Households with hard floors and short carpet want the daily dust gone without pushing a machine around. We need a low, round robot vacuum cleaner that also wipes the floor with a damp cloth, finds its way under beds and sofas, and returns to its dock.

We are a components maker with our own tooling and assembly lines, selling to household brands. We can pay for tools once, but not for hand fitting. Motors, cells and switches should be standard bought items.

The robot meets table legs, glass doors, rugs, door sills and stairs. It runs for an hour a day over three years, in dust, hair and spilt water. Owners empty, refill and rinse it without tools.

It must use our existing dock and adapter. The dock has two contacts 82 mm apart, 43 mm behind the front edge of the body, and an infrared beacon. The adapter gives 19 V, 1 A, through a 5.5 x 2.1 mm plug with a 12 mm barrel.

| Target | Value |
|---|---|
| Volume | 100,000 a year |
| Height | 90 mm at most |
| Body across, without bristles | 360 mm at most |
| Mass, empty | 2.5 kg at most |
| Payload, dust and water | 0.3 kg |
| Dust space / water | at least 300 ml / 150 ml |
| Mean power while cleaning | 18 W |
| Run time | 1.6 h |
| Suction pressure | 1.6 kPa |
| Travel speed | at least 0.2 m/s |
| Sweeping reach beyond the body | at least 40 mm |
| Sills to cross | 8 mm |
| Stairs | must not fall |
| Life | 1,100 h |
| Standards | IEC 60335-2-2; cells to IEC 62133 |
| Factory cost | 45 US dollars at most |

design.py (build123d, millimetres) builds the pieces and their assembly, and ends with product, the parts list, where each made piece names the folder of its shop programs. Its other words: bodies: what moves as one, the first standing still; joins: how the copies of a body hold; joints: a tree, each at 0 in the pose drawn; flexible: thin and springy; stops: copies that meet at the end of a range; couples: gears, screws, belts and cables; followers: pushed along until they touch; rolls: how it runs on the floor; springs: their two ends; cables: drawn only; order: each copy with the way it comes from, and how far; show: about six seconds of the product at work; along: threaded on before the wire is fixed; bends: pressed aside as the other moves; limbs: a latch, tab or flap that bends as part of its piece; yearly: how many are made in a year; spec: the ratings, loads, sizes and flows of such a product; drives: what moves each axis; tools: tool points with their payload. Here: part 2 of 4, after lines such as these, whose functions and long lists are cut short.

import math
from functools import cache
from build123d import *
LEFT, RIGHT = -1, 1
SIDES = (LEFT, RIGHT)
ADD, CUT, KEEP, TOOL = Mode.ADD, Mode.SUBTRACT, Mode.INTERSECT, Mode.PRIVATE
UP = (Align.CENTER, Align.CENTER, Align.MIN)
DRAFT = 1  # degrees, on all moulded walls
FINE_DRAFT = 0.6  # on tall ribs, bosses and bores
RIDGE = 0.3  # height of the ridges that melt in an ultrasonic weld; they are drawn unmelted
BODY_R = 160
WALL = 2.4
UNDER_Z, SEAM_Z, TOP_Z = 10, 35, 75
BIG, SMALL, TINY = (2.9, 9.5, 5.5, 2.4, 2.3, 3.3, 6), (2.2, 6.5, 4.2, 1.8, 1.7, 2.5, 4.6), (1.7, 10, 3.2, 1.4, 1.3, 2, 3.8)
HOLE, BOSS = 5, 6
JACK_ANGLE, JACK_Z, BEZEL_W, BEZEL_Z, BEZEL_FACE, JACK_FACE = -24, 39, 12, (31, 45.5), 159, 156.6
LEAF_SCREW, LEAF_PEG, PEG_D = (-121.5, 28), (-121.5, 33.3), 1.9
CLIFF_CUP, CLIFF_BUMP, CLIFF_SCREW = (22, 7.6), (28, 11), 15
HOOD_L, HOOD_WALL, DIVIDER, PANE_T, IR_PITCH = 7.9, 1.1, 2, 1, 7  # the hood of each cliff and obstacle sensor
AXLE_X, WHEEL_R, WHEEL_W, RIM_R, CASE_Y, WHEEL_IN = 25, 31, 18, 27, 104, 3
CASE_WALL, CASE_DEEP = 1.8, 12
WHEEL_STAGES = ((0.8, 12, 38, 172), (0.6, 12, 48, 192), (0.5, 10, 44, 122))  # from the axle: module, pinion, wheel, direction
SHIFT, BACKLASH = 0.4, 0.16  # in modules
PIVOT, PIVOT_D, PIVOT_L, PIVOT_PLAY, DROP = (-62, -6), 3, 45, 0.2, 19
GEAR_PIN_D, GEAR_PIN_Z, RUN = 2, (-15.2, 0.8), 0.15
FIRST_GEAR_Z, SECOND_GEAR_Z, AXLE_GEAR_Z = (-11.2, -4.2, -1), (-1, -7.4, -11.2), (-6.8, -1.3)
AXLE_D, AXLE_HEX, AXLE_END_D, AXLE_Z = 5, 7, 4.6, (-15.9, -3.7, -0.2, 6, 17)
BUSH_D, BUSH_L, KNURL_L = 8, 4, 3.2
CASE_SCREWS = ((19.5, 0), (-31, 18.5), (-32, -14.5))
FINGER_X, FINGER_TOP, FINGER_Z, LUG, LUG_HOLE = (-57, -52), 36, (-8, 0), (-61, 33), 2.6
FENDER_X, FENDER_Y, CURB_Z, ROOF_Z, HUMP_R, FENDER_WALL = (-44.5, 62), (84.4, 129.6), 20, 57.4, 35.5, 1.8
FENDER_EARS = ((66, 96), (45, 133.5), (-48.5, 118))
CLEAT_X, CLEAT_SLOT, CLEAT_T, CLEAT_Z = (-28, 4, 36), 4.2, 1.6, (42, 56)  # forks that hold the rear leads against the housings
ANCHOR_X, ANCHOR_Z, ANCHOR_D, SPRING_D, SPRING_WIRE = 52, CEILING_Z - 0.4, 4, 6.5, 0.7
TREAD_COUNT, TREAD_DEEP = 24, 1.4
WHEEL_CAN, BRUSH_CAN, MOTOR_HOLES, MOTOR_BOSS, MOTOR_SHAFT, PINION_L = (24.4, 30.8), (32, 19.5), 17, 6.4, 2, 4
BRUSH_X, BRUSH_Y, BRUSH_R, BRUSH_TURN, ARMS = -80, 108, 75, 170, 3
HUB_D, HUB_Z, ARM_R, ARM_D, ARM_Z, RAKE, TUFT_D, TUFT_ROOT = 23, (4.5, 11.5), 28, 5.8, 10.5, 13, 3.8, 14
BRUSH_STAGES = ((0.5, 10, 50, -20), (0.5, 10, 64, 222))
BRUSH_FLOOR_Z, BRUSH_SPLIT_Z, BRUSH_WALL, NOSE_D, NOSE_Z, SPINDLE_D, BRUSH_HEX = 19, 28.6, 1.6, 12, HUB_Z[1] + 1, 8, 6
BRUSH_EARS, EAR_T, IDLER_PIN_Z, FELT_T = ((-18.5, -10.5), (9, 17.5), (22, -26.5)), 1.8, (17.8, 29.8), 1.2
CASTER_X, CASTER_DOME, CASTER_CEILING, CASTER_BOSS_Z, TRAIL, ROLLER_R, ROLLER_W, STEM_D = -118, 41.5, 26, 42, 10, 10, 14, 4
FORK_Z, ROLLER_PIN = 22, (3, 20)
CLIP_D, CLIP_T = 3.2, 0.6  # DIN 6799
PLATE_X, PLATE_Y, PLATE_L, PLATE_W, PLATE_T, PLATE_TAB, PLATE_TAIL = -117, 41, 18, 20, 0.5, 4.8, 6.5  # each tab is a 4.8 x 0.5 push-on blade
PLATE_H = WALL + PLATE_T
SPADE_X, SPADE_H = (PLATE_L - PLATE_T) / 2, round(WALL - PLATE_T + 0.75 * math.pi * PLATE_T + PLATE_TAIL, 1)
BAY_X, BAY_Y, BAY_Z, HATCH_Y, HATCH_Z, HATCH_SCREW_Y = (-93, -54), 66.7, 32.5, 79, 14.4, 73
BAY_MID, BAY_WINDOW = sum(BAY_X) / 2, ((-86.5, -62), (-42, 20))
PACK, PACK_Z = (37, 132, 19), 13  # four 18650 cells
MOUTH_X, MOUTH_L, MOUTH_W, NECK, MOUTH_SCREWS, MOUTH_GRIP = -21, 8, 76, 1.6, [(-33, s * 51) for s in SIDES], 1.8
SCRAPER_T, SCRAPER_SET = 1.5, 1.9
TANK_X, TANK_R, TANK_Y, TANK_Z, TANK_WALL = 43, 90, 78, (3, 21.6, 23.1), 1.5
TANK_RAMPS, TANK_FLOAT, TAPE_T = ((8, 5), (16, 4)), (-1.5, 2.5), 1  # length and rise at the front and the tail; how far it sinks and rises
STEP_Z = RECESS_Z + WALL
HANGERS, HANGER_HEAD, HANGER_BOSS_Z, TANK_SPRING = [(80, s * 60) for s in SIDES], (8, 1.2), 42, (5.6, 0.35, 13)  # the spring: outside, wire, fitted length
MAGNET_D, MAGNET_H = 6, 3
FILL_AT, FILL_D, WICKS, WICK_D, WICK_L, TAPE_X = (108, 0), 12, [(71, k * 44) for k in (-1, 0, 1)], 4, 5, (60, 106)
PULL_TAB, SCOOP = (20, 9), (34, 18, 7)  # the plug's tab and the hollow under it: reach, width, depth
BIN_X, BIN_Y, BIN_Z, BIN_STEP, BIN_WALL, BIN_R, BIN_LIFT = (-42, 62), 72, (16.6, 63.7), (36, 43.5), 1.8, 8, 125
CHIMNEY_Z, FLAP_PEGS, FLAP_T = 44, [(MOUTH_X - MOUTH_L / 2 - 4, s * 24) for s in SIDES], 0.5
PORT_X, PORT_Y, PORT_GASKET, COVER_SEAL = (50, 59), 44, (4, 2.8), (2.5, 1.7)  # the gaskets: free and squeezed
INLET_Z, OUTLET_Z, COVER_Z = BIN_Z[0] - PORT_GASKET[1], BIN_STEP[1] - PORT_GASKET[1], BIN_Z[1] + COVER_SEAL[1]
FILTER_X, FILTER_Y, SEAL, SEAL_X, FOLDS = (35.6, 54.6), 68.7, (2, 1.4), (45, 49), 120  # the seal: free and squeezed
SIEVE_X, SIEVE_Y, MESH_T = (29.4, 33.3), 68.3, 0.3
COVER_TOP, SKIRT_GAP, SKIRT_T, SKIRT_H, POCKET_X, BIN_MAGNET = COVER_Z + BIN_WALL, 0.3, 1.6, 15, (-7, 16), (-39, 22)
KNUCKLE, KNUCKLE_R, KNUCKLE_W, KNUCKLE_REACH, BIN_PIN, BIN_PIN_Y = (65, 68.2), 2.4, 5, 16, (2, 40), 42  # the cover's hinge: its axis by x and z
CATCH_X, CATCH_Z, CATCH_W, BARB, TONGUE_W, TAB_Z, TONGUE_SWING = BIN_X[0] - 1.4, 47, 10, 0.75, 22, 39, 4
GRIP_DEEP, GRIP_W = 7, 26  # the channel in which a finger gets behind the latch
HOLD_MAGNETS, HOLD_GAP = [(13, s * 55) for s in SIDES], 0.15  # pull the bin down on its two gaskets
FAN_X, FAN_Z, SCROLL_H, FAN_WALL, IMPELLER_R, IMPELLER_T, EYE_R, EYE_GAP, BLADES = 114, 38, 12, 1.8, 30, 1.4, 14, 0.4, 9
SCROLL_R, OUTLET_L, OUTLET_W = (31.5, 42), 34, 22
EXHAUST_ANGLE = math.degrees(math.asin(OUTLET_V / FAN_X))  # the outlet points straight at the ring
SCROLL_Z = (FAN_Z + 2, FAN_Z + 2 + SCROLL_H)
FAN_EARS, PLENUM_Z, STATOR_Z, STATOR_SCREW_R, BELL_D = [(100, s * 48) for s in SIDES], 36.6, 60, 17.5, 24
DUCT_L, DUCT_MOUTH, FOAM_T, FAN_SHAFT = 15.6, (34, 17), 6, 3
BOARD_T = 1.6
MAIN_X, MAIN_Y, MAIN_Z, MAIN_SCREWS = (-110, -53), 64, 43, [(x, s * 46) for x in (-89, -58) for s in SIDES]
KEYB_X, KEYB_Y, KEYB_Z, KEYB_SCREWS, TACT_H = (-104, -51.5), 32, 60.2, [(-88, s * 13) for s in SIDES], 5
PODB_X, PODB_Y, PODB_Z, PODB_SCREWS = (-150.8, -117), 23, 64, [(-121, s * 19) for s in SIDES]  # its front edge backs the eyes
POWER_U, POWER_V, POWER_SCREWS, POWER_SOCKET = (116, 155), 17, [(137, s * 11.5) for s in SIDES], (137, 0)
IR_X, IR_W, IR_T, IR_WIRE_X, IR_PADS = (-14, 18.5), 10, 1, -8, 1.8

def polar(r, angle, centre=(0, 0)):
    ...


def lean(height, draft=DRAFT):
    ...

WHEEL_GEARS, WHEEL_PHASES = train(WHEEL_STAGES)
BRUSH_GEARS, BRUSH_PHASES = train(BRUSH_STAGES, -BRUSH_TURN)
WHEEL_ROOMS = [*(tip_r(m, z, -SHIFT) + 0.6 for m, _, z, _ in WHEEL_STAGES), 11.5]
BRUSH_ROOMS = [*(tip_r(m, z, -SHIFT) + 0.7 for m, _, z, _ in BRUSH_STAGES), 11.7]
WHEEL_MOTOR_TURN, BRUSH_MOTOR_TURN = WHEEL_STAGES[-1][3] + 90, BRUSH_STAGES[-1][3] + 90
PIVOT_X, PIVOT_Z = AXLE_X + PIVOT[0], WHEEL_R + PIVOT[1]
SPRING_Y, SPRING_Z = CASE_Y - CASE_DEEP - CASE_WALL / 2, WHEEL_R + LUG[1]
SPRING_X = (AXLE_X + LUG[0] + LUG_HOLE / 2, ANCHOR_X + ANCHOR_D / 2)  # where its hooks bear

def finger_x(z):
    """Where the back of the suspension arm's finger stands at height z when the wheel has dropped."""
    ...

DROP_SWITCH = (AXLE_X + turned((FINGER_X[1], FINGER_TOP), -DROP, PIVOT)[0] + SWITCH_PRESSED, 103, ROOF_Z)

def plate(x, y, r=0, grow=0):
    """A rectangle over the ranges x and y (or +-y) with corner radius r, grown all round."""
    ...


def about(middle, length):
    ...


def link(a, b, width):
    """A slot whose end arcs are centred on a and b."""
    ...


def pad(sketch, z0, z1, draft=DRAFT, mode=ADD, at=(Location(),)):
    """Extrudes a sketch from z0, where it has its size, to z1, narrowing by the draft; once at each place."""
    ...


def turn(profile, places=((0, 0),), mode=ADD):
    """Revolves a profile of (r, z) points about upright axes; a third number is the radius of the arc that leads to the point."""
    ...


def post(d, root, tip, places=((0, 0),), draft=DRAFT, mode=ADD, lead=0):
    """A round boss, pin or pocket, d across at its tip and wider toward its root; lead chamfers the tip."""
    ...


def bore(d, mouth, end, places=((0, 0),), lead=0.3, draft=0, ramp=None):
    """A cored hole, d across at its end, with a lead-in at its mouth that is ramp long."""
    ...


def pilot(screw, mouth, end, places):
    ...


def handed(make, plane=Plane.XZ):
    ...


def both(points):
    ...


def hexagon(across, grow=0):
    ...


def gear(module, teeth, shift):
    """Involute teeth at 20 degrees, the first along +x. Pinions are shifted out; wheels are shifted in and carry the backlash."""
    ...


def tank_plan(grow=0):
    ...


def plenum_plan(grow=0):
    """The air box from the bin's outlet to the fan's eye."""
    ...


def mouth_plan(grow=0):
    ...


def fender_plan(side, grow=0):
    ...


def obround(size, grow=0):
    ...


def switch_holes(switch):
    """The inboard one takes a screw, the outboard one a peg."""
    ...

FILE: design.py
# Underside fittings

def make_sensor_hood():
    """Two black chambers keep the emitter's light off the receiver. z runs from the board's face."""
    with BuildPart() as hood:
        pad(plate(IR_X, IR_W / 2, 2), 0, HOOD_WALL, 0)
        pad(obround(CLIFF_CUP, 0.1), HOOD_WALL, HOOD_L)
        with BuildSketch() as chambers:
            add(obround(CLIFF_CUP, 0.1 - HOOD_WALL))
            add(plate(DIVIDER / 2, IR_W), mode=CUT)
        pad(chambers.sketch, 0, HOOD_L, FINE_DRAFT, CUT)
        bore(SMALL[HOLE], 0, HOOD_WALL, [(CLIFF_SCREW, 0)], 0)
    return hood.part


def make_cliff_window():
    """It lies on the hood's divider."""
    with BuildPart() as window:
        pad(obround(CLIFF_CUP), 0, PANE_T, 0)
    return window.part


def tabbed_plate(bent):
    """A contact face on z = 0 with two upright tabs, of which the front one is bent over after fitting."""
    with BuildPart() as contact:
        with BuildSketch(Plane.XZ):
            for side in SIDES:
                folded = bent and side < 0
                height = PLATE_H if folded else 2 * SPADE_H
                with BuildSketch(mode=TOOL) as tab:
                    with Locations((0, height / 2)):
                        RectangleRounded(PLATE_L, height, 2 * PLATE_T)
                        RectangleRounded(PLATE_L - 2 * PLATE_T, height - 2 * PLATE_T, PLATE_T, mode=CUT)
                    add(plate((0, side * PLATE_L), PLATE_H if folded else SPADE_H), mode=KEEP)
                    add(plate(PLATE_L / 2 - 2 * PLATE_T - PLATE_TAIL, (PLATE_H / 2, SPADE_H)), mode=CUT)
                add(tab.sketch)
        extrude(amount=PLATE_TAB / 2, both=True)
        pad(plate(PLATE_L / 2 - 3 * PLATE_T, PLATE_W / 2, 1.5), 0, PLATE_T, 0)
    return contact.part


def make_charging_plate():
    """It lies flush in the underside. The dock lead is pushed onto the tab that stays upright."""
    return tabbed_plate(True)


def make_battery_cover():
    cups = both([(BAY_MID, HATCH_SCREW_Y)])
    with BuildPart() as cover:
        pad(plate(BAY_X, HATCH_Y, 3, -0.3), UNDER_Z, UNDER_Z + 1.8, 0)
        post(9.6, UNDER_Z + 1, HATCH_Z, cups)
        pad(plate(16, 0.6), UNDER_Z + 1, PACK_Z, 0, at=[Pos(BAY_MID, 24 * k + 12) for k in range(-3, 3)])
        bore(BIG[2] + 0.7, UNDER_Z, HATCH_Z - 1.8, cups, 0)
        bore(BIG[HOLE], HATCH_Z - 1.8, HATCH_Z, cups, 0)
    return cover.part


def scraper_plan(inner, outer):
    """A band round the back and the ends of the mouth."""
    with BuildSketch() as band:
        add(mouth_plan(outer))
        add(mouth_plan(inner), mode=CUT)
        add(plate((MOUTH_X - 1.5, 0), MOUTH_W), mode=KEEP)
    return band.sketch


def make_suction_mouth():
    under, (front, back) = UNDER_Z - WALL, about(MOUTH_X, MOUTH_L)
    lip, heel = front - 20, back + 9.5
    with BuildPart() as mouth:
        with BuildSketch(Plane.XY.offset(under)) as flange:
            Polygon((lip, -57), (front, -57), (heel, -46), (heel, 46), (front, 57), (lip, 57), align=None)
            fillet(flange.vertices(), 5)
        extrude(amount=WALL)
        pad(mouth_plan(NECK), UNDER_Z, INLET_Z)
        pad(mouth_plan(), under, INLET_Z, FINE_DRAFT, CUT)
        with BuildSketch(Plane.XZ):  # ramp into the opening
            Polygon((front - 12, under), (front + 1, under), (front + 1, under + 1.4), align=None)
        extrude(amount=MOUTH_W / 2 - 2, both=True, mode=CUT)
        with BuildSketch(Plane.XZ):  # ramp for sills
            Polygon((lip, under), (lip + 7, under), (lip, UNDER_Z - 0.7), align=None)
        extrude(amount=MOUTH_W, both=True, mode=CUT)
        pad(scraper_plan(SCRAPER_SET - 0.05, SCRAPER_SET + 4.1), UNDER_Z, UNDER_Z - 1, 0, CUT)
        pad(scraper_plan(SCRAPER_SET - 0.05, SCRAPER_SET + SCRAPER_T + 0.05), UNDER_Z - 1, under, 0, CUT)
        bore(SMALL[2] + 0.6, under, UNDER_Z - MOUTH_GRIP, MOUTH_SCREWS, 0)
        bore(SMALL[HOLE], under, UNDER_Z, MOUTH_SCREWS, 0)
    return mouth.part


def make_scraper():
    with BuildPart() as scraper:
        pad(scraper_plan(SCRAPER_SET, SCRAPER_SET + 4), UNDER_Z, UNDER_Z - 1, 0)
        pad(scraper_plan(SCRAPER_SET, SCRAPER_SET + SCRAPER_T), UNDER_Z - 1, 0.4, 1.5)
    return scraper.part


def roller_pin_hole(side, mode):
    return post(ROLLER_PIN[0] - 0.05, ROLLER_W / 2, 2 * ROLLER_PIN[1], [Location((TRAIL, 0, ROLLER_R), (-90 * side, 0, 0))], 0, mode)


def make_caster_fork():
    cheek = ROLLER_W / 2 + 0.15
    with BuildPart() as fork:
        for side in SIDES:
            pad(plate(about(TRAIL - 6, 24), (side * cheek, side * (cheek + 2.9))), FORK_Z, 4, FINE_DRAFT)
        with BuildSketch(Plane.XZ):
            Polygon((TRAIL - 16, FORK_Z), polar(4.2, 222, (TRAIL, ROLLER_R)), polar(4.2, -3, (TRAIL, ROLLER_R)), (TRAIL + 4.9, FORK_Z), align=None)
            with Locations((TRAIL, ROLLER_R)):
                Circle(4.2)
        extrude(amount=12, both=True, mode=KEEP)
        post(CASTER_DOME - 3, FORK_Z, FORK_Z + 2.2, draft=0, lead=0.5)
        post(STEM_D + 5, FORK_Z + 1, CASTER_CEILING - 0.6, draft=0)
        post(STEM_D + 2.5, FORK_Z + 1, CASTER_CEILING, draft=0)  # a small thrust face turns easily
        bore(STEM_D - 0.06, FORK_Z, CASTER_CEILING)
        for side in SIDES:
            roller_pin_hole(side, CUT)
    return fork.part


def make_caster_roller():
    half = ROLLER_W / 2
    with BuildPart() as roller:
        turn([(1.9, -half), (3.4, -half), (3.6, -1.1), (7.7, -1.1), (7.8, 0.5 - half), (9, 0.5 - half), (9, half - 0.5, -21.6), (7.8, half - 0.5), (7.7, 1.1), (3.6, 1.1), (3.4, half), (1.9, half),
              (ROLLER_PIN[0] / 2 + 0.17, half - 0.3), (ROLLER_PIN[0] / 2 + 0.1, 0), (ROLLER_PIN[0] / 2 + 0.17, 0.3 - half)])
    return roller.part


# Headed pins that a clip holds: the face of the head that the shank leaves, the head's size, the groove's lower edge
CASTER_STEM = FORK_Z, (7, 1.5), CASTER_BOSS_Z + 0.2
HANGER = TANK_Z[2] + HANGER_HEAD[1], HANGER_HEAD, HANGER_BOSS_Z - TANK_FLOAT[0]


def pin_profile(neck, head, groove):
    r, foot, top = head[0] / 2, neck - head[1], groove + 2.8
    return [(0, foot), (r - 0.3, foot), (r, foot + 0.3), (r, neck), (STEM_D / 2, neck), (STEM_D / 2, top - 0.4), (STEM_D / 2 - 0.4, top), (0, top)]


def headed_pin(neck, head, groove):
    with BuildPart() as pin:
        turn(pin_profile(neck, head, groove))
        turn([(CLIP_D / 2, groove), (STEM_D, groove), (STEM_D, groove + CLIP_T + 0.05), (CLIP_D / 2, groove + CLIP_T + 0.05)], mode=CUT)
    return pin.part


def make_caster_stem():
    return headed_pin(*CASTER_STEM)


# Wheel modules

def motor_screw_points(centre, angle):
    return [polar(s * MOTOR_HOLES / 2, angle, centre) for s in SIDES]


def arm_link(width, short=0):
    """The suspension arm from the pivot to the gears."""
    gears = [(a + b) / 2 for a, b in zip(*WHEEL_GEARS[2:])]
    return link(polar(short, math.degrees(math.atan2(gears[1] - PIVOT[1], gears[0] - PIVOT[0])), PIVOT), gears, width)


def finger_plan(grow=0):
    return plate(FINGER_X, (WHEEL_GEARS[3][1], FINGER_TOP), grow=grow)


def gear_case_plan():
    with BuildSketch() as outline:
        for centre, r in zip(WHEEL_GEARS, WHEEL_ROOMS):
            with Locations(centre):
                Circle(r + CASE_WALL)
        add(arm_link(10))
        with Locations(*CASE_SCREWS):
            Circle(2.9)
    return outline.sketch


@cache
def make_left_gear_case():
    split, motor, pins = -CASE_DEEP, WHEEL_GEARS[3], WHEEL_GEARS[1:3]
    sleeve_end = FENDER_Y[1] - CASE_Y - FENDER_WALL - 0.4
    with BuildPart() as case:
        for centre, r in zip(WHEEL_GEARS, WHEEL_ROOMS):
            post(2 * (r + CASE_WALL - lean(CASE_WALL - split, FINE_DRAFT)), split, CASE_WALL, [centre], FINE_DRAFT)
        pad(arm_link(10), split, CASE_WALL, FINE_DRAFT)
        post(5.5, split, CASE_WALL, CASE_SCREWS, FINE_DRAFT)
        pad(finger_plan(), *FINGER_Z, FINE_DRAFT)  # stops the drop and works its switch
        post(7.6, 0, sleeve_end, [PIVOT], FINE_DRAFT)
        post(BUSH_D + 4, 0, BUSH_L + 1.2)
        for centre, r in zip(WHEEL_GEARS, WHEEL_ROOMS):
            post(2 * (r - 0.1), split, 0, [centre], FINE_DRAFT, CUT)
        pad(arm_link(6.4, 7.5), split, 0, FINE_DRAFT, CUT)
        post(4.6, 0.5, -0.8, pins, 0)
        bore(GEAR_PIN_D - 0.03, -0.8, GEAR_PIN_Z[1], pins, 0.2)
        bore(BUSH_D - 0.08, 0, BUSH_L, ramp=1.1)
        bore(AXLE_D + 0.6, BUSH_L, BUSH_L + 1.2, lead=0)
        bore(MOTOR_BOSS + 0.1, CASE_WALL, 0, [motor])
        bore(2.7, 0, CASE_WALL, motor_screw_points(motor, WHEEL_MOTOR_TURN), 0)
        post(4.4, split, sleeve_end - 6, [PIVOT], FINE_DRAFT, CUT)
        bore(PIVOT_D + PIVOT_PLAY, sleeve_end - 6, sleeve_end, [PIVOT], 0.6, FINE_DRAFT)
        pilot(SMALL, split, 0, CASE_SCREWS)
    return case.part


@cache
def make_left_gear_cover():
    inner, outer, motor, pins = -CASE_DEEP, -CASE_DEEP - CASE_WALL, WHEEL_GEARS[3], WHEEL_GEARS[1:3]
    with BuildPart() as cover:
        pad(gear_case_plan(), inner, outer, 0)
        pad(link(polar(8, 135, motor), LUG, 6.6), inner, outer, 0)  # lug for the spring
        post(BUSH_D + 4, inner - 1, inner - BUSH_L - 1.2)
        post(7.6, inner - 1, FENDER_Y[0] + FENDER_WALL + 0.4 - CASE_Y, [PIVOT])
        post(5, inner - 1, GEAR_PIN_Z[0] - 1.3, pins, 0)
        post(4.6, inner - 1, inner + 0.6, pins, 0)
        bore(GEAR_PIN_D + 0.05, inner + 0.6, GEAR_PIN_Z[0] - 0.1, pins, ramp=1.1)
        bore(BUSH_D - 0.08, inner, inner - BUSH_L, ramp=1.1)
        bore(PIVOT_D + PIVOT_PLAY, inner, inner - 6, [PIVOT], draft=FINE_DRAFT)
        bore(SMALL[HOLE], inner, outer, CASE_SCREWS, 0)
        bore(LUG_HOLE, inner, outer, [LUG], 0)
    return cover.part


def make_right_gear_case():
    return handed(make_left_gear_case, Plane.XY)


def make_right_gear_cover():
    return handed(make_left_gear_cover, Plane.XY)


def motor_notch(side, mode):
    """The arch in the housing's outer wall, in which the motor swings."""
    x, z = AXLE_X + WHEEL_GEARS[3][0], WHEEL_R + WHEEL_GEARS[3][1]
    return pad(plate((x - 13.4, x + 18.4), (side * (FENDER_Y[1] - 4), side * (FENDER_Y[1] + 1.5))), CURB_Z - 1, z + 13, mode=mode)


def pivot_holes(side, mode):
    """The inboard and the outboard hole."""
    return [post(PIVOT_D - 0.05, side * (y - 2.6 * k), side * (y + 25 * k), [Location((PIVOT_X, 0, PIVOT_Z), (-90, 0, 0))], 0, mode) for y, k in zip(FENDER_Y, SIDES)]


@cache
def make_right_wheel_housing():
    under, hump_y, (screw, peg) = ROOF_Z - FENDER_WALL, CASE_Y - 1.5, switch_holes(DROP_SWITCH)
    bodies = []
    for inset, base in ((0, CURB_Z), (FENDER_WALL, CURB_Z)):
        with BuildPart() as form:
            with Locations(Location((AXLE_X, 0, WHEEL_R), (90, 0, 0))):
                Cylinder(HUMP_R - inset, 2 * BODY_R)
            pad(plate(FENDER_X, (hump_y + inset, BODY_R)), ROOF_Z - 4, TOP_Z, mode=KEEP)
            pad(plate(BODY_R, BODY_R), base, ROOF_Z - inset, 0)
            pad(fender_plan(RIGHT, -inset), base, TOP_Z, FINE_DRAFT, KEEP)
        bodies.append(form.part)
    with BuildPart() as housing:
        add(bodies[0])
        for (x, y), way in zip(FENDER_EARS, (180, 270, 0)):
            pad(link((x, y), polar(4, way, (x, y)), 7.4), CURB_Z, CURB_Z + 2, 0)
        cleats = [Pos(x, FENDER_Y[0], 0) for x in CLEAT_X]
        pad(plate(CLEAT_T / 2 + 0.2, (-CLEAT_SLOT - CLEAT_T, 1.2)), CURB_Z, CLEAT_Z[0], FINE_DRAFT, at=cleats)
        pad(plate(CLEAT_T / 2 - 0.05, (0.25 - CLEAT_SLOT - CLEAT_T, 0.3 - CLEAT_SLOT)), CLEAT_Z[0], CLEAT_Z[1], FINE_DRAFT, at=cleats)
        add(bodies[1], mode=CUT)
        pad(plate(about(AXLE_X, 2), (SPRING_Y - 3, SPRING_Y + 3)), under + 0.5, WHEEL_R + WHEEL_ROOMS[0] + CASE_WALL)  # carries the robot's weight
        pad(plate((PIVOT_X - 3.6, finger_x(ROOF_Z)), (SPRING_Y - 1.6, CASE_Y + 0.6)), ROOF_Z, under, 0, CUT)
        post(ANCHOR_D, ROOF_Z - 1, ANCHOR_Z, [(ANCHOR_X, SPRING_Y)], lead=0.4)
        post(PEG_D, ROOF_Z - 1, ROOF_Z + 3, [peg], 0, lead=0.3)
        post(TINY[BOSS], under + 1, ROOF_Z - 4.5, [screw])
        pilot(TINY, ROOF_Z, ROOF_Z - 4.5, [screw])
        motor_notch(RIGHT, CUT)
        pivot_holes(RIGHT, CUT)
        bore(BIG[HOLE], CURB_Z + 2, CURB_Z, FENDER_EARS, 0)
    return housing.part


def make_left_wheel_housing():
    return handed(make_right_wheel_housing)


def cluster(pinion, wheel, levels):
    """A pinion and a wheel in one, running on a pin; the levels run from the pinion's end to the wheel's."""
    pinion_z, wheel_z = levels[:2], levels[1:]
    with BuildPart() as pair:
        pad(gear(pinion[0], pinion[1], SHIFT), *pinion_z, 0)
        pad(gear(wheel[0], wheel[2], -SHIFT), *wheel_z, 0)
        way = math.copysign(1, wheel_z[1] - wheel_z[0])
        rim = wheel[0] * (wheel[2] / 2 - 1.25 - SHIFT) - 1.6
        turn([(2.6, wheel_z[1]), (2.8, wheel_z[0] + 2 * way), (rim - 0.2, wheel_z[0] + 2 * way), (rim, wheel_z[1])], mode=CUT)
        bore(GEAR_PIN_D + RUN, wheel_z[1], pinion_z[0])
    return pair.part


@cache
def make_first_gear():
    return cluster(WHEEL_STAGES[1], WHEEL_STAGES[2], FIRST_GEAR_Z)


@cache
def make_second_gear():
    return cluster(WHEEL_STAGES[0], WHEEL_STAGES[1], SECOND_GEAR_Z)


@cache
def make_axle_gear():
    module, _, teeth, _ = WHEEL_STAGES[0]
    bottom, top = AXLE_GEAR_Z
    with BuildPart() as wheel:
        pad(gear(module, teeth, -SHIFT), bottom, top, 0)
        turn([(6, top), (6.2, top - 3), (11.6, top - 3), (11.8, top)], mode=CUT)
        post(8.8, bottom + 1, 0.1 - CASE_DEEP)
        pad(hexagon(AXLE_HEX, 0.03), top, AXLE_Z[1], 0, CUT)
        bore(AXLE_D - 0.04, AXLE_Z[1], -CASE_DEEP)
    return wheel.part


@cache
def make_motor_pinion():
    with BuildPart() as pinion:
        pad(gear(*WHEEL_STAGES[2][:2], SHIFT), 0, PINION_L, 0)
        bore(MOTOR_SHAFT, PINION_L, 0, lead=0.2)
    return pinion.part


def axle_profile(collar):
    end, a, b, neck, tip = AXLE_Z
    r = AXLE_D / 2
    return [(0, end), (r - 0.4, end), (r, end + 0.4), (r, a), (collar, a), (collar, b), (r, b), (r, neck - 0.5), (AXLE_END_D / 2, neck), (AXLE_END_D / 2, neck + KNURL_L), (seat_r(tip - 0.5), tip - 0.5), (seat_r(tip) - 0.5, tip), (0, tip)]


def seat_r(z):
    """Beyond its knurl the wheel's seat tapers like the moulded bore."""
    return AXLE_END_D / 2 - lean(z - AXLE_Z[3] - KNURL_L, FINE_DRAFT)


def make_axle():
    with BuildPart() as axle:
        turn(axle_profile(AXLE_HEX / 2 - 0.2))
        pad(hexagon(AXLE_HEX), *AXLE_Z[1:3], 0)
    return axle.part


@cache
def make_wheel():
    inner, outer = WHEEL_IN, WHEEL_IN + WHEEL_W
    with BuildPart() as wheel:
        turn([(0, AXLE_Z[3]), (4.6, AXLE_Z[3]), (4.8, outer - 2), (RIM_R - 2.2, outer - 2), (RIM_R - 1.8, inner), (RIM_R + 0.1, inner), (RIM_R - 0.1, outer), (0, outer)])
        pad(plate((4, RIM_R - 1.5), 0.7), outer - 1, outer - 11, FINE_DRAFT, at=[Rot(0, 0, 60 * k) for k in range(6)])
        bore(AXLE_END_D - 0.07, AXLE_Z[3], AXLE_Z[3] + KNURL_L)
        post(2 * seat_r(AXLE_Z[4] + 1.5) - 0.07, AXLE_Z[3] + KNURL_L, AXLE_Z[4] + 1.5, draft=FINE_DRAFT, mode=CUT)
    return wheel.part


@cache
def make_tyre():
    inner, outer = WHEEL_IN, WHEEL_IN + WHEEL_W
    middle, pitch = (inner + outer) / 2, 360 / TREAD_COUNT
    with BuildPart() as tyre:
        turn([(RIM_R + 0.1, inner), (WHEEL_R - 0.8, inner), (WHEEL_R - 0.08, inner + 0.8), (WHEEL_R, middle), (WHEEL_R - 0.08, outer - 0.8), (WHEEL_R - 0.8, outer), (RIM_R - 0.1, outer)])
        # Slots right across leave bars that catch on the edge of a sill
        pad(plate((WHEEL_R - TREAD_DEEP, WHEEL_R + 1), 1.4), outer, inner, FINE_DRAFT, CUT, [Rot(0, 0, pitch * (k + 0.25)) for k in range(TREAD_COUNT)])
    return tyre.part


def coil(d, wire_d, length):
    with BuildPart() as spring:
        Cylinder(d / 2, length, align=UP)
        Cylinder(d / 2 - wire_d, length, align=UP, mode=CUT)
    return spring.part


def make_wheel_spring():
    return coil(SPRING_D, SPRING_WIRE, SPRING_X[1] - SPRING_X[0])


# Side brushes, with x and y from the brush's axis

def brush_case_plan():
    with BuildSketch() as outline:
        for centre, r in zip(BRUSH_GEARS, BRUSH_ROOMS):
            with Locations(centre):
                Circle(r + BRUSH_WALL)
        for ear in BRUSH_EARS:
            add(link(ear, [v / 2 for v in ear], 7))
    return outline.sketch


@cache
def make_right_brush_case():
    floor, pin = BRUSH_FLOOR_Z + BRUSH_WALL, BRUSH_GEARS[1:2]
    with BuildPart() as case:
        for centre, r in zip(BRUSH_GEARS, BRUSH_ROOMS):
            post(2 * (r + BRUSH_WALL - lean(BRUSH_SPLIT_Z - EAR_T - BRUSH_FLOOR_Z)), BRUSH_SPLIT_Z - EAR_T, BRUSH_FLOOR_Z, [centre])
        pad(brush_case_plan(), BRUSH_SPLIT_Z, BRUSH_SPLIT_Z - EAR_T, 0)
        post(NOSE_D, floor - 1, NOSE_Z, lead=0.4)
        post(5, floor - 1, BRUSH_FLOOR_Z - 2.6, pin, 0)
        for centre, r in zip(BRUSH_GEARS, BRUSH_ROOMS):
            post(2 * (r - 0.15), BRUSH_SPLIT_Z, floor, [centre], mode=CUT)
        post(NOSE_D - 1, floor - 1, floor + 0.3, draft=0)
        post(4.4, floor - 1, floor + 0.2, pin, 0)
        bore(SPINDLE_D + 0.2, floor + 0.3, NOSE_Z, draft=0.5)
        bore(GEAR_PIN_D - 0.03, floor + 0.2, IDLER_PIN_Z[0], pin)
        bore(BIG[HOLE], BRUSH_SPLIT_Z, BRUSH_SPLIT_Z - EAR_T, BRUSH_EARS, 0)
    return case.part


@cache
def make_right_brush_cover():
    top, motor = BRUSH_SPLIT_Z + EAR_T, BRUSH_GEARS[2]
    with BuildPart() as cover:
        pad(brush_case_plan(), BRUSH_SPLIT_Z, top, 0)
        post(4.4, top - 1, BRUSH_SPLIT_Z - 0.1, BRUSH_GEARS[1:2], 0)
        post(4.2, top - 1, IDLER_PIN_Z[1] + 1.4, BRUSH_GEARS[1:2], 0)
        bore(GEAR_PIN_D + 0.05, BRUSH_SPLIT_Z - 0.1, IDLER_PIN_Z[1] + 0.1, BRUSH_GEARS[1:2])
        bore(MOTOR_BOSS + 0.1, top, BRUSH_SPLIT_Z, [motor])
        bore(2.7, top, BRUSH_SPLIT_Z, motor_screw_points(motor, BRUSH_MOTOR_TURN), 0)
        bore(BIG[HOLE], top, BRUSH_SPLIT_Z, BRUSH_EARS, 0)
    return cover.part


def make_left_brush_case():
    return handed(make_right_brush_case)


def make_left_brush_cover():
    return handed(make_right_brush_cover)


BRUSH_GEAR_Z, BRUSH_GEAR_W, HEX_Z = BRUSH_FLOOR_Z + BRUSH_WALL + 0.3, 4, HUB_Z[0] + 3.4
IDLER_Z = (BRUSH_GEAR_Z, BRUSH_GEAR_Z + BRUSH_GEAR_W + 0.4, BRUSH_SPLIT_Z - 0.35)


@cache
def make_brush_idler():
    return cluster(BRUSH_STAGES[0], BRUSH_STAGES[1], IDLER_Z)


@cache
def make_brush_gear():
    module, _, teeth, _ = BRUSH_STAGES[0]
    top = BRUSH_GEAR_Z + BRUSH_GEAR_W
    with BuildPart() as wheel:
        pad(gear(module, teeth, -SHIFT), BRUSH_GEAR_Z, top, 0)
        turn([(3.6, top), (3.8, top - 1.8), (9.8, top - 1.8), (10, top)], mode=CUT)
        post(SPINDLE_D, BRUSH_GEAR_Z, HUB_Z[1], draft=0.5, lead=0.3)
        pad(hexagon(BRUSH_HEX), HUB_Z[1], HEX_Z, 0)
        post(3.6, top, HEX_Z + 8, mode=CUT)
        pilot(SMALL, HEX_Z, HEX_Z + 6.4, [(0, 0)])
    return wheel.part


ARM_TURNS = [Rot(0, 0, 360 * k / ARMS) for k in range(ARMS)]
ARM_AXIS = Location((0, 0, ARM_Z), (0, 90 + RAKE, 0))


def arm_places():
    return [spin * ARM_AXIS for spin in ARM_TURNS]


@cache
def make_brush_hub():
    """Its domed underside rides up a sill, and its soft arms point down at the floor."""
    low, top = HUB_Z
    with BuildPart() as hub:
        turn([(0, 5), (1.5, 5), (ARM_D / 2 - 0.05, 10), (ARM_D / 2 - 0.2, ARM_R + 2), (0, ARM_R + 2)], arm_places())
        Cylinder(ARM_R, 2 * top, align=UP, mode=KEEP)
        turn([(0, low), (4, low), (HUB_D / 2, ARM_Z - lean(HUB_D / 2, RAKE), -14), (HUB_D / 2 - 2, top, -7), (0, top)])
        post(TUFT_D, ARM_R + 3, TUFT_ROOT, arm_places(), 0, CUT)
        pad(link((6.6, -2.2), (6.6, 2.2), 3.2), top, low + 3, 3, CUT, [Rot(0, 0, 180 / ARMS) * spin for spin in ARM_TURNS])
        pad(hexagon(BRUSH_HEX, 0.02), top, HEX_Z, 0, CUT)
        bore(SMALL[2] + 0.6, low, low + 2, lead=0)
        bore(SMALL[HOLE], low + 2, HEX_Z, lead=0)
    return hub.part


@cache
def make_tuft():
    """A bundle of bristles in the arm along +x. Free, it is straight and ends 6 below the floor, which bends it up."""
    start, strand = ARM_R + 3, 0.6
    with BuildPart() as tuft:
        post(TUFT_D, TUFT_ROOT, start, [ARM_AXIS], 0)
        for down, across, height, spread in ((0, 0, 1.9, 0), *((down, s * across, height, s * spread) for s in SIDES for down, across, height, spread in (
                (1.08, 0.63, strand, 1.6), (0, 1.26, 1, 4.4), (-1.08, 0.63, 3, 2.4)))):
            root = Plane(ARM_AXIS * Pos(down, across, start - 1))
            knee = root.origin + root.z_dir * (root.origin.Z - height) / math.sin(math.radians(RAKE))
            with BuildLine() as path:
                Bezier(root.origin, knee, (BRUSH_R - abs(spread) / 4, spread, height))
            with BuildSketch(root) as section:
                Circle(strand - 0.02)
            sweep(section.sketch, path.line)
    return tuft.part


def make_brush_felt():
    """Drawn at its free thickness."""
    with BuildPart() as felt:
        Cylinder(SPINDLE_D / 2 + 3.3, FELT_T, align=UP)
        Cylinder(SPINDLE_D / 2 + 0.1, FELT_T, align=UP, mode=CUT)
    return felt.part

# Bin, filter and gaskets

def bin_plan(grow=0, back=BIN_X[1], corner=BIN_R):
    with BuildSketch() as outline:
        add(plate((BIN_X[0], back), BIN_Y, grow=grow))
        for end, r in ((0, BIN_R), (-1, corner)):
            fillet(outline.vertices().group_by(Axis.X)[end], r + grow)
    return outline.sketch


def port_plan(grow=0):
    return plate(PORT_X, PORT_Y, 2, grow)


def knuckle_places(inset):
    """Each hinge pin carries a knuckle of the cover at either end."""
    return [Pos(0, s * (BIN_PIN_Y + k * (BIN_PIN[1] / 2 - KNUCKLE_W / 2 - inset))) for s in SIDES for k in SIDES]


def bin_pin_hole(d, side, mode):
    return post(d, BIN_PIN_Y - BIN_PIN[1] / 2 - 1, 2 * BIN_Y, [Location((KNUCKLE[0], 0, KNUCKLE[1]), (-90 * side, 0, 0))], 0, mode)


def grip_plan(grow=0):
    return plate((BIN_X[0] - 10, BIN_X[0] + GRIP_DEEP), GRIP_W / 2, 2.5, grow)


@cache
def make_bin():
    low, top = BIN_Z
    ledge, (x, z) = BIN_STEP[1] + BIN_WALL, KNUCKLE
    with BuildPart() as hollow:
        pad(bin_plan(-BIN_WALL), top, ledge)
        pad(bin_plan(-BIN_WALL, BIN_STEP[0], 3.5), top, low + BIN_WALL)
        pad(grip_plan(BIN_WALL), low, CATCH_Z + BIN_WALL, mode=CUT)
    with BuildPart() as lug:
        with BuildSketch(Plane.XZ):
            Polygon((x - KNUCKLE_R, z), (x - KNUCKLE_R, top), (BIN_X[1] - 1, top), (BIN_X[1] - 1, top - 10), (x + 0.3, top - 2), (x + 0.3, z), align=None)
            with Locations(KNUCKLE):
                Circle(KNUCKLE_R)
        extrude(amount=KNUCKLE_W / 2, both=True)
        with BuildPart(mode=KEEP):
            pad(plate(about(x, 12), KNUCKLE_W / 2), z, top - 12, FINE_DRAFT)
            pad(plate(about(x, 12), KNUCKLE_W / 2), z, z + 3, FINE_DRAFT)
    with BuildPart() as box:
        pad(bin_plan(), top, BIN_STEP[1])
        pad(bin_plan(0, BIN_STEP[0], 3.5), top, low)
        pad(plate((CATCH_X, BIN_X[0] + 1), CATCH_W / 2), top, CATCH_Z, FINE_DRAFT)
        pad(grip_plan(), low, CATCH_Z, mode=CUT)
        add([lug.part.moved(p) for p in knuckle_places(KNUCKLE_W + 0.3)])
        add(hollow.part, mode=CUT)
        for side in SIDES:
            bin_pin_hole(BIN_PIN[0] + 0.15, side, CUT)
        pad(mouth_plan(BIN_WALL), low + 1, CHIMNEY_Z)
        pad(link((0, 0), (2.6, 0), 4.6), low + 1, CHIMNEY_Z, at=[Pos(*p) for p in FLAP_PEGS])
        post(3.1, CHIMNEY_Z - 1, CHIMNEY_Z + 2.6, FLAP_PEGS, 0, lead=0.3)
        pad(mouth_plan(), low, CHIMNEY_Z, mode=CUT)
        post(MAGNET_D + 3.6, low + 1, low + MAGNET_H + 1.6, HOLD_MAGNETS)
        bore(MAGNET_D + 0.05, low, low + MAGNET_H, HOLD_MAGNETS)
        pad(port_plan(), BIN_STEP[1], ledge, 0, CUT)
        for side in SIDES:  # guides of the filter and the sieve
            span = side * (FILTER_Y - 3.5), side * (BIN_Y - 0.9)
            pad(plate(0.75, span), ledge - 0.5, top - 2, FINE_DRAFT, at=[Pos(FILTER_X[0] - 0.85, 0), Pos(FILTER_X[1] + 0.85, 0)])
            pad(plate(1, span), low + 1, top - 2, FINE_DRAFT, at=[Pos(SIEVE_X[0] - MESH_T - 1.05, 0)])
        pad(plate(0.75, FILTER_Y - 2), low + 1, low + BIN_WALL + 2, at=[Pos(SIEVE_X[0] - MESH_T - 0.9, 0)])
    return box.part


TONGUE_X = (CATCH_X - 1.9, CATCH_X - 0.2)


def barb_window(mode):
    """Through it the mould reaches the top of the barb."""
    return pad(plate((TONGUE_X[1] - 0.5, BIN_X[0] - 0.25), CATCH_W / 2 - 1), COVER_TOP, CATCH_Z - 0.05, 0.55, mode)


@cache
def make_bin_cover():
    """It is hinged at the back and held by one latch in front. Its skirt and two beams keep it flat on its seals."""
    (x, z), barb, hem, rim = KNUCKLE, CATCH_Z - 0.05, COVER_Z - SKIRT_H, SKIRT_GAP + SKIRT_T
    nose, pockets = CATCH_X + lean(BIN_Z[1] - CATCH_Z, FINE_DRAFT) + BARB, [Pos(at, 0) for at in POCKET_X]
    with BuildPart() as knuckle:
        with BuildSketch(Plane.XZ):
            Polygon((x + KNUCKLE_R, z), (x, z + KNUCKLE_R), (x - KNUCKLE_REACH, z + KNUCKLE_R), (x - KNUCKLE_REACH - 8, COVER_Z), (x + KNUCKLE_R, COVER_Z), align=None)
            with Locations(KNUCKLE):
                Circle(KNUCKLE_R)
        extrude(amount=KNUCKLE_W, both=True)
        with BuildPart(mode=KEEP):
            pad(plate((x - 4, x + KNUCKLE_R), KNUCKLE_W / 2), COVER_Z, z + 3, FINE_DRAFT)
            pad(plate((x - 2 * KNUCKLE_REACH, x), 0.7), COVER_Z, z + 3, FINE_DRAFT)
    with BuildPart() as latch:
        with BuildSketch(Plane.XZ):
            Polygon((TONGUE_X[0] + 0.6, barb), (nose, barb), (nose, barb - 0.6), (TONGUE_X[0] + 0.6, barb - 6), align=None)
        extrude(amount=CATCH_W / 2 - 1.3, both=True)
        pad(plate((TONGUE_X[0], nose), CATCH_W / 2 - 1.3), barb, barb - 7, FINE_DRAFT, KEEP)
        pad(plate(TONGUE_X, TONGUE_W / 2), COVER_Z, TAB_Z, 0.55)
    with BuildPart() as cover:
        with BuildSketch() as top:
            add(bin_plan(rim))
            add(plate((BIN_X[1] + SKIRT_GAP, BODY_R), BODY_R), mode=CUT)
            add(plate((TONGUE_X[0], 0), TONGUE_W / 2))
        pad(top.sketch, COVER_Z, COVER_TOP, 0)
        with BuildSketch() as skirt:
            add(bin_plan(rim))
            add(bin_plan(SKIRT_GAP), mode=CUT)
            add([plate((BIN_X[1] - BIN_R - 1, BODY_R), BODY_R), plate(BODY_R, TONGUE_W / 2 + 1.5)], mode=CUT)
        pad(skirt.sketch, COVER_Z, hem, FINE_DRAFT)
        pad(plate(0.75, BIN_Y - 7), COVER_Z, hem, FINE_DRAFT, at=[Pos(BIN_X[0] + 4.5, 0), Pos(POCKET_X[1] + 8.7, 0)])
        add([latch.part, *(knuckle.part.moved(p) for p in knuckle_places(0))])
        barb_window(CUT)
        for side in SIDES:
            bin_pin_hole(BIN_PIN[0] - 0.05, side, CUT)
        pad(plate(7, 20, 5, BIN_WALL), COVER_Z, COVER_Z - 12, at=pockets)  # for finger and thumb
        pad(plate(7, 20, 5), COVER_TOP, COVER_TOP - 12, mode=CUT, at=pockets)
        post(MAGNET_D + 3, COVER_TOP - 1, COVER_TOP + MAGNET_H, [BIN_MAGNET], 0)
        bore(MAGNET_D + 0.05, COVER_TOP + MAGNET_H, COVER_TOP, [BIN_MAGNET])
    return cover.part


def gasket(outer, inner, thickness):
    """Die-cut soft foam, drawn at its free thickness; each is squeezed by 30 per cent."""
    with BuildPart() as ring:
        pad(outer, 0, thickness, 0)
        pad(inner, 0, thickness, 0, CUT)
    return ring.part


GASKETS = {  # outside, inside, thickness
    "inlet": lambda: (mouth_plan(4.5), mouth_plan(0.4), PORT_GASKET[0]),
    "outlet": lambda: (port_plan(4.2), port_plan(0.1), PORT_GASKET[0]),
    "cover": lambda: (bin_plan(0.2), bin_plan(-BIN_WALL), COVER_SEAL[0]),
    "fan": lambda: (plenum_plan(0.6), plenum_plan(-WALL - 0.6), 2),
}


def make_inlet_gasket():
    return gasket(*GASKETS["inlet"]())


def make_outlet_gasket():
    return gasket(*GASKETS["outlet"]())


def make_cover_gasket():
    return gasket(*GASKETS["cover"]())


def make_fan_gasket():
    return gasket(*GASKETS["fan"]())


def make_inlet_flap():
    with BuildPart() as flap:
        pad(plate((FLAP_PEGS[0][0] - 3.6, MOUTH_X + MOUTH_L / 2 + 1.5), MOUTH_W / 2 + 1.5, 2), 0, FLAP_T, 0)
        bore(3.2, 0, FLAP_T, FLAP_PEGS, 0)  # the pegs locate it while its root is bonded
    return flap.part


FILTER_H, FILTER_T, FRAME = COVER_Z - BIN_STEP[1] - BIN_WALL - 2 * SEAL[1], FILTER_X[1] - FILTER_X[0], 1.3
SIEVE_H = COVER_Z - 0.3 - BIN_Z[0] - BIN_WALL


def make_filter_frame():
    """x is up, y across the bin and z with the air."""
    with BuildPart() as frame:
        pad(plate(FILTER_H / 2, FILTER_Y, 1), 0, FILTER_T, FINE_DRAFT)
        pad(plate(FILTER_H / 2 - FRAME, FILTER_Y - FRAME), 0, FILTER_T - 1.2, FINE_DRAFT, CUT)
        pad(plate(FILTER_H / 2 - FRAME - 1.2, 21.4, 1), FILTER_T - 1.2, FILTER_T, 0, CUT, [Pos(0, 44.6 * k) for k in (-1, 0, 1)])
    return frame.part


def make_filter_gasket():
    """It lies round the frame, so that no air passes between frame, bin and cover."""
    return gasket(plate(FILTER_H / 2, FILTER_Y, grow=SEAL[0]), plate(FILTER_H / 2, FILTER_Y, 1, -lean(SEAL_X[0] - FILTER_X[0], FINE_DRAFT)), SEAL_X[1] - SEAL_X[0])


def make_filter_pleats():
    half, deep = FILTER_Y - FRAME - 0.2, FILTER_T - 1.2
    zigzag = [(half * (2 * k / FOLDS - 1), 0.1 if k % 2 else deep - 2) for k in range(FOLDS + 1)]
    with BuildPart() as pleats:
        with BuildSketch(Plane.YZ):
            Polygon(*zigzag, *[(y, z + 2) for y, z in zigzag[::-1]], align=None)
        extrude(amount=FILTER_H / 2 - FRAME - 0.2, both=True)
    return pleats.part


def make_sieve_frame():
    """It carries the mesh that keeps hair and fluff off the pleats, and slides out for rinsing. x is up, y across and z with the air."""
    deep, pitch = SIEVE_X[1] - SIEVE_X[0], (SIEVE_Y - 1) / 2
    with BuildPart() as frame:
        pad(plate(SIEVE_H / 2, SIEVE_Y, 1), 0, deep)
        pad(plate(SIEVE_H / 2 - 2, pitch / 2 - 1, 1), deep, 0, mode=CUT, at=[Pos(0, pitch * (k - 1.5)) for k in range(4)])
    return frame.part


def make_sieve_mesh():
    with BuildPart() as mesh:
        pad(plate(SIEVE_H / 2, SIEVE_Y, 1, -0.3), 0, -MESH_T, 0)
    return mesh.part


# Fan, with x and y from its axis

def scroll_plan(grow=0, past=0):
    """Two half circles and the outlet, which points at the grille."""
    small, large = SCROLL_R
    middle = (small + large) / 2
    with BuildSketch() as outline:
        with Locations((0, (large - middle) / 2)):
            Circle((large + middle) / 2 + grow)
        add(plate((0, 2 * large), 2 * large), mode=CUT)
        with Locations((0, (small - middle) / 2)):
            Circle((small + middle) / 2 + grow)
        add(plate((0, OUTLET_L + past), (large - OUTLET_W - grow, large + grow)))
        fillet(outline.vertices().sort_by_distance((24, large - OUTLET_W, 0))[0], 1)
    return outline.sketch.rotate(Axis.Z, EXHAUST_ANGLE)


@cache
def make_fan_scroll():
    floor, top = SCROLL_Z
    home, ears = [Pos(-FAN_X, 0)], [(x - FAN_X, y) for x, y in FAN_EARS]
    with BuildPart() as scroll:
        pad(scroll_plan(FAN_WALL + 0.1), FAN_Z, floor, 0)
        pad(plenum_plan(1), FAN_Z, floor, 0, at=home)
        for x, y in ears:
            pad(link((x, y), (x, y / 2), 8), FAN_Z, floor, 0)
        pad(scroll_plan(FAN_WALL + 0.1), floor, top - RIDGE, FINE_DRAFT)
        pad(scroll_plan(FAN_WALL / 2 + 0.35, -0.3), top - RIDGE, top, 45)
        pad(scroll_plan(FAN_WALL / 2 - 0.05, 3), top, top - RIDGE, 45, CUT)
        pad(scroll_plan(0, 3), top, floor, mode=CUT)
        bore(2 * (EYE_R + 1.15 + EYE_GAP), floor, FAN_Z)
        pad(port_plan(4.5), floor, OUTLET_Z, 0, at=home)
        pad(port_plan(), FAN_Z, OUTLET_Z, 0, CUT, home)
        bore(BIG[HOLE], floor, FAN_Z, ears, 0)
    return scroll.part


def stator_screws():
    return [polar(STATOR_SCREW_R, 60 + 120 * k) for k in range(3)]


@cache
def make_fan_cover():
    under = SCROLL_Z[1]
    with BuildPart() as cover:
        pad(scroll_plan(FAN_WALL), under, under + FAN_WALL, 0)
        with BuildSketch(Plane.XY.offset(under)):  # lip that centres it for welding
            add(scroll_plan(-0.15, -4))
            add(scroll_plan(-1.15, 3), mode=CUT)
            add(Rot(0, 0, EXHAUST_ANGLE) * plate((0, BODY_R), (-SCROLL_R[0] / 2, BODY_R)), mode=CUT)
        extrude(amount=-0.8)
        post(BELL_D + 5.4, under + 1, STATOR_Z)
        for x, y in stator_screws():
            pad(link((x, y), (0.8 * x, 0.8 * y), SMALL[BOSS] + 0.2), under + 1, STATOR_Z)
        post(BELL_D + 2, under, STATOR_Z, mode=CUT)
        pilot(SMALL, STATOR_Z, under + FAN_WALL, stator_screws())
    return cover.part


BLADE_Z, BLADE_LINE = (SCROLL_Z[0] + 2, SCROLL_Z[1] - 2.8), ((EYE_R + 1.6, 2), (22, 25), (IMPELLER_R - 0.9, 43))
SHROUD_T, BLADE_SUNK = 1.4, 0.3


def blades(z0, z1, half=0.9, draft=DRAFT):
    """Swept back against the clockwise turn."""
    with BuildSketch() as blade:
        with BuildLine():
            for side in SIDES:
                ThreePointArc(*(polar(r, sweep + side * math.degrees(half / r)) for r, sweep in BLADE_LINE))
            for r, sweep in BLADE_LINE[::2]:
                Line(*(polar(r, sweep + side * math.degrees(half / r)) for side in SIDES))
        make_face()
    return pad(blade.sketch, z0, z1, draft, TOOL, [Rot(0, 0, 360 * k / BLADES) for k in range(BLADES)])


@cache
def make_impeller():
    low, back = BLADE_Z
    with BuildPart() as impeller:
        turn([(0, low + 1), (2.8, low + 1), (3.4, back - 1.5), (5.5, back), (IMPELLER_R, back), (IMPELLER_R, back + IMPELLER_T), (0, back + IMPELLER_T)])
        add(blades(back, low - BLADE_SUNK))
        bore(FAN_SHAFT - 0.045, back + IMPELLER_T, low + 1)
    return impeller.part


def make_impeller_shroud():
    top = BLADE_Z[0]
    with BuildPart() as shroud:
        turn([(EYE_R, FAN_Z), (EYE_R + 1.1, FAN_Z), (EYE_R + 1.2, top - SHROUD_T), (IMPELLER_R, top - SHROUD_T), (IMPELLER_R, top), (EYE_R + 0.6, top), (EYE_R + 0.05, top - 0.6)])
        add(blades(top, top - BLADE_SUNK - RIDGE), mode=CUT)  # grooves that locate the blades, each with a ridge for welding
        add(blades(top - BLADE_SUNK - RIDGE, top - BLADE_SUNK, 0.5, 30))
    return shroud.part


DUCT_SLEEVE = 3.6


def make_exhaust_duct():
    """x is up, y across and z with the air, from the end of the scroll's outlet."""
    grip = (SCROLL_Z[1] + FAN_WALL - FAN_Z) / 2, OUTLET_W / 2 + FAN_WALL + 0.1
    mouth, end = (DUCT_MOUTH[1] / 2, DUCT_MOUTH[0] / 2), DUCT_L - DUCT_SLEEVE
    with BuildPart() as duct:
        for grow, mode in ((1.4, ADD), (0, CUT)):
            pad(plate(*grip, grow=grow), -DUCT_SLEEVE, 0, 0, mode)
            loft([Pos(0, 0, z) * plate(*size, grow=grow) for z, size in ((0, grip), (end - FOAM_T, mouth))], ruled=True, mode=mode)
            pad(plate(*mouth, grow=grow), end - FOAM_T, end, 0, mode)
    return duct.part


def make_exhaust_foam():
    with BuildPart() as foam:
        pad(plate(DUCT_MOUTH[1] / 2, DUCT_MOUTH[0] / 2, 0.5), 0, FOAM_T, 0)
    return foam.part


# Water tank and cloth

def keel(lift):
    """Side view of all that lies above the tank's ramped bottom, raised by lift."""
    (front, front_rise), (tail, tail_rise) = TANK_RAMPS
    low, end = TANK_Z[0] + lift, TANK_X + TANK_R
    with BuildSketch(Plane.XZ) as side:
        Polygon((TANK_X - front, low + 2 * front_rise), (TANK_X + front, low), (end - tail, low), (end + tail, low + 2 * tail_rise), (end + tail, STEP_Z), (TANK_X - front, STEP_Z), align=None)
    return side.sketch


@cache
def make_tank():
    low, top = TANK_Z[0], TANK_Z[1] - RIDGE
    with BuildPart() as hollow:
        pad(tank_plan(-TANK_WALL), top, low)
        extrude(keel(TANK_WALL + 0.1), TANK_R, both=True, mode=KEEP)
    with BuildPart() as tank:
        pad(tank_plan(), top, low - 1)
        extrude(keel(0), TANK_R, both=True, mode=KEEP)
        pad(tank_plan(0.35 - TANK_WALL / 2), top, top + RIDGE, 45)  # ridge for welding
        pad(tank_plan(-0.05 - TANK_WALL / 2), top + RIDGE, top, 45, CUT)
        add(hollow.part, mode=CUT)
        pad(plate((TANK_X + 22, TANK_X + 62), 0.7), low + 1, top - 5, FINE_DRAFT, at=[Pos(0, 24 * s) for s in SIDES])  # baffles
        post(WICK_D + 3, low + 1, low + WICK_L - 1, WICKS, 0)
        bore(WICK_D - 0.5, low + WICK_L - 1, low, WICKS)
    return tank.part


@cache
def make_tank_lid():
    _, under, top = TANK_Z
    (x, y), (reach, width, deep) = FILL_AT, SCOOP
    scoop = (x - reach + width / 2, y), (x - FILL_D / 2 - 2 - width / 2, y)
    with BuildPart() as lid:
        pad(tank_plan(), under, top, 0)
        with BuildSketch(Plane.XY.offset(under)):  # tongue that centres it for welding
            add(tank_plan(-TANK_WALL - 0.1))
            add(tank_plan(-TANK_WALL - 1.3), mode=CUT)
        extrude(amount=-1.8)
        post(MAGNET_D + 3.4, under + 1, top - MAGNET_H - 1.5, HANGERS, 0)
        bore(MAGNET_D + 0.05, top, top - MAGNET_H, HANGERS)
        post(FILL_D + 11, under + 1, top - 4, [FILL_AT], 0)
        pad(link(*scoop, width + 2 * TANK_WALL), under, top - deep - TANK_WALL, 15)
        pad(link(*scoop, width), top, top - deep, 15, CUT)
        bore(FILL_D + 7.4, top, top - 2, [FILL_AT], 0)
        pad(plate((x - FILL_D - 3, x), PULL_TAB[1] / 2 + 0.5), top, top - 2, 0, CUT)
        bore(FILL_D, top - 2, top - 4, [FILL_AT])
    return lid.part


def make_tank_plug():
    """z runs from its seat; the pinhole lets air in as the water drips out."""
    reach, width = PULL_TAB
    with BuildPart() as plug:
        turn([(0.65, 1.8), (FILL_D / 2 + 2.5, 1.8), (FILL_D / 2 + 2.5, 0), (FILL_D / 2 + 0.25, 0), (FILL_D / 2 + 0.25, -3.4), (FILL_D / 2 - 0.6, -4.2), (FILL_D / 2 - 1.8, -4.2), (FILL_D / 2 - 1.9, 0), (0.65, 0)])
        pad(plate((-reach, -2), width / 2, 3), 0, 1.8, 0)
        pad(link((2 - reach, -1.5), (2 - reach, 1.5), 2), 0, -1, 15)  # bead for the finger
    return plug.part


def make_tank_hanger():
    """The tank's magnet holds on to its head."""
    return headed_pin(*HANGER)


def make_tank_spring():
    return coil(*TANK_SPRING)


def make_wick():
    with BuildPart() as wick:
        Cylinder(WICK_D / 2, WICK_L, align=UP)
    return wick.part


def make_mop_cloth():
    """It runs up the tank's ramps."""
    with BuildPart() as cloth:
        pad(tank_plan(-1), -1, TANK_Z[1], 0)
        extrude(keel(-TANK_Z[0]), TANK_R, both=True, mode=KEEP)
        extrude(keel(-TAPE_T), TANK_R, both=True, mode=CUT)
    return cloth.part


def make_hook_tape():
    with BuildPart() as tape:
        pad(plate(8, 46, 2), 0, TAPE_T, 0)
    return tape.part


# Boards

def bare_board(outline, thickness, holes, d):
    with BuildPart() as board:
        pad(outline, 0, thickness, 0)
        bore(d, 0, thickness, holes, 0)
    return board.part


def make_main_board():
    return bare_board(plate(MAIN_X, MAIN_Y, 2), BOARD_T, MAIN_SCREWS, 3.2)


def make_key_board():
    return bare_board(plate(KEYB_X, KEYB_Y, 2), BOARD_T, KEYB_SCREWS, 2.7)


def make_pod_board():
    return bare_board(plate(PODB_X, PODB_Y, 2), BOARD_T, PODB_SCREWS, 2.7)


def jack_terminals():
    """Centre pin, sleeve and switch, from the socket's mouth."""
    return [Location((x, y, 0), angle) for x, y, angle in ((-13.7, 0, 0), (-7.7, 0, 0), (-10.7, 4.7, 90))]


def make_power_board():
    with BuildPart() as board:
        add(bare_board(plate(POWER_U, POWER_V, 2), BOARD_T, POWER_SCREWS, 3.2))
        pad(link((0, -1), (0, 1), 1), 0, BOARD_T, 0, CUT, [Pos(JACK_FACE, 0) * place for place in jack_terminals()])
    return board.part


def make_infrared_board():
    return bare_board(plate(IR_X, IR_W / 2, 1), IR_T, [(CLIFF_SCREW, 0)], 2.7)


# Bought parts

def pan_screw(d, length, head_d, head_h, point):
    with BuildPart() as screw:
        turn([(0, -length), (d / 2 - point * 0.39, -length), (d / 2, point - length), (d / 2, 0), (head_d / 2, 0), (head_d / 2, 0.5 * head_h), (0.3 * head_d, head_h, -0.4 * head_d), (0, head_h)])
        pad(plate(0.26 * head_d, 0.06 * head_d), head_h, 0.4 * head_h, 0, CUT, [Rot(0, 0, 0), Rot(0, 0, 90)])
    return screw.part


def make_screw():
    return pan_screw(*BIG[:4], 0.8 * BIG[0])


def make_small_screw():
    return pan_screw(*SMALL[:4], 0.8 * SMALL[0])


def make_switch_screw():
    return pan_screw(*TINY[:4], 0.8 * TINY[0])


def make_motor_screw():
    return pan_screw(2.5, 4, 5, 2.1, 0.3)


def dowel(d, length):
    with BuildPart() as pin:
        Cylinder(d / 2, length, align=UP)
        chamfer(pin.edges().filter_by(GeomType.CIRCLE), d / 10)
    return pin.part


def make_gear_pin():
    return dowel(GEAR_PIN_D, GEAR_PIN_Z[1] - GEAR_PIN_Z[0])


def make_idler_pin():
    return dowel(GEAR_PIN_D, IDLER_PIN_Z[1] - IDLER_PIN_Z[0])


def make_pivot_pin():
    return dowel(PIVOT_D, PIVOT_L)


def make_bin_pin():
    return dowel(*BIN_PIN)


def make_roller_pin():
    with BuildPart() as pin:
        add(dowel(*ROLLER_PIN))
        post(ROLLER_PIN[0] + 0.04, 0.3, 2.8, draft=0)  # knurl
    return pin.part


def make_magnet():
    with BuildPart() as magnet:
        Cylinder(MAGNET_D / 2, MAGNET_H, align=UP)
        chamfer(magnet.edges().filter_by(GeomType.CIRCLE), 0.15)
    return magnet.part


def make_bush():
    with BuildPart() as bush:
        Cylinder(BUSH_D / 2, BUSH_L, align=UP)
        Cylinder(AXLE_D / 2 + 0.03, BUSH_L, align=UP, mode=CUT)
        chamfer(bush.edges().filter_by(GeomType.CIRCLE), 0.3)
    return bush.part


def make_clip():
    with BuildPart() as clip:
        with BuildSketch():
            Circle(3.5)
            Circle(CLIP_D / 2, mode=CUT)
            Polygon((0, -1.35), (1.2, -1.35), (4, -1.8), (4, 1.8), (1.2, 1.35), (0, 1.35), align=None, mode=CUT)
        extrude(amount=CLIP_T)
    return clip.part


def can_motor(size, through):
    """The front face lies on z = 0 and the shaft points to +z."""
    d, length = size
    with BuildPart() as motor:
        turn([(0, -length), (d / 2 - 0.4, -length), (d / 2 - 0.4, 1.5 - length), (d / 2, 1.5 - length), (d / 2, -0.9), (d / 2 - 0.9, 0, -0.9), (MOTOR_BOSS / 2, 0), (MOTOR_BOSS / 2, 1.5), (0, 1.5)])
        pad(plate(0.2, 1.1), -length, -length - 1.2, 0, at=[Pos(s * d / 3, 0) for s in SIDES])
        bore(MOTOR_SHAFT + 0.04, 1.5, -length if through else 2 - length, lead=0)
        bore(2.5, 0, -4, motor_screw_points((0, 0), 0), 0)
    return motor.part


def make_wheel_motor():
    return can_motor(WHEEL_CAN, True)


def make_brush_motor():
    return can_motor(BRUSH_CAN, False)


SHAFT_OUT, ENCODER_Z = 6.2, -WHEEL_CAN[1] - 1.2


def motor_shaft(tail):
    """Its end is knurled, 0.02 over size, for the pinion."""
    post(MOTOR_SHAFT, tail, SHAFT_OUT - 1, draft=0)
    post(MOTOR_SHAFT + 0.02, SHAFT_OUT - 3.6, SHAFT_OUT, draft=0, lead=0.2)


def make_wheel_motor_shaft():
    with BuildPart() as shaft:
        motor_shaft(ENCODER_Z - 3.4)
        post(11, ENCODER_Z - 1.5, ENCODER_Z - 3.4, draft=0)  # eight-pole magnet
    return shaft.part


def make_brush_motor_shaft():
    with BuildPart() as shaft:
        motor_shaft(2.1 - BRUSH_CAN[1])
    return shaft.part


def make_encoder_board():
    with BuildPart() as board:
        post(22, ENCODER_Z, ENCODER_Z - 1, draft=0)
        pad(plate(2, (6.2, 7.8)), ENCODER_Z - 1, ENCODER_Z - 3.2, 0, at=[Rot(0, 0, 90)])  # Hall switch
        bore(4, ENCODER_Z, ENCODER_Z - 1, lead=0)
    return board.part


def make_fan_stator():
    """z runs from the underside of its driver board."""
    with BuildPart() as stator:
        with BuildSketch() as outline:
            Circle(STATOR_SCREW_R + 3)
            RegularPolygon(BELL_D / 2 + 4, 3, major_radius=False, rotation=60, mode=KEEP)
        extrude(amount=1.2)
        post(BELL_D - 5, 0, -6.5, draft=0)
        post(7, 1.2, 2.6, draft=0, lead=0.4)
        pad(plate(5, (7, 11.5)), 1.2, 5.8, 0, at=[Rot(0, 0, 30)])  # keyed socket
        bore(FAN_SHAFT + 0.04, -6.5, 1.5, lead=0)
        bore(SMALL[HOLE], 0, 1.2, stator_screws(), 0)
    return stator.part
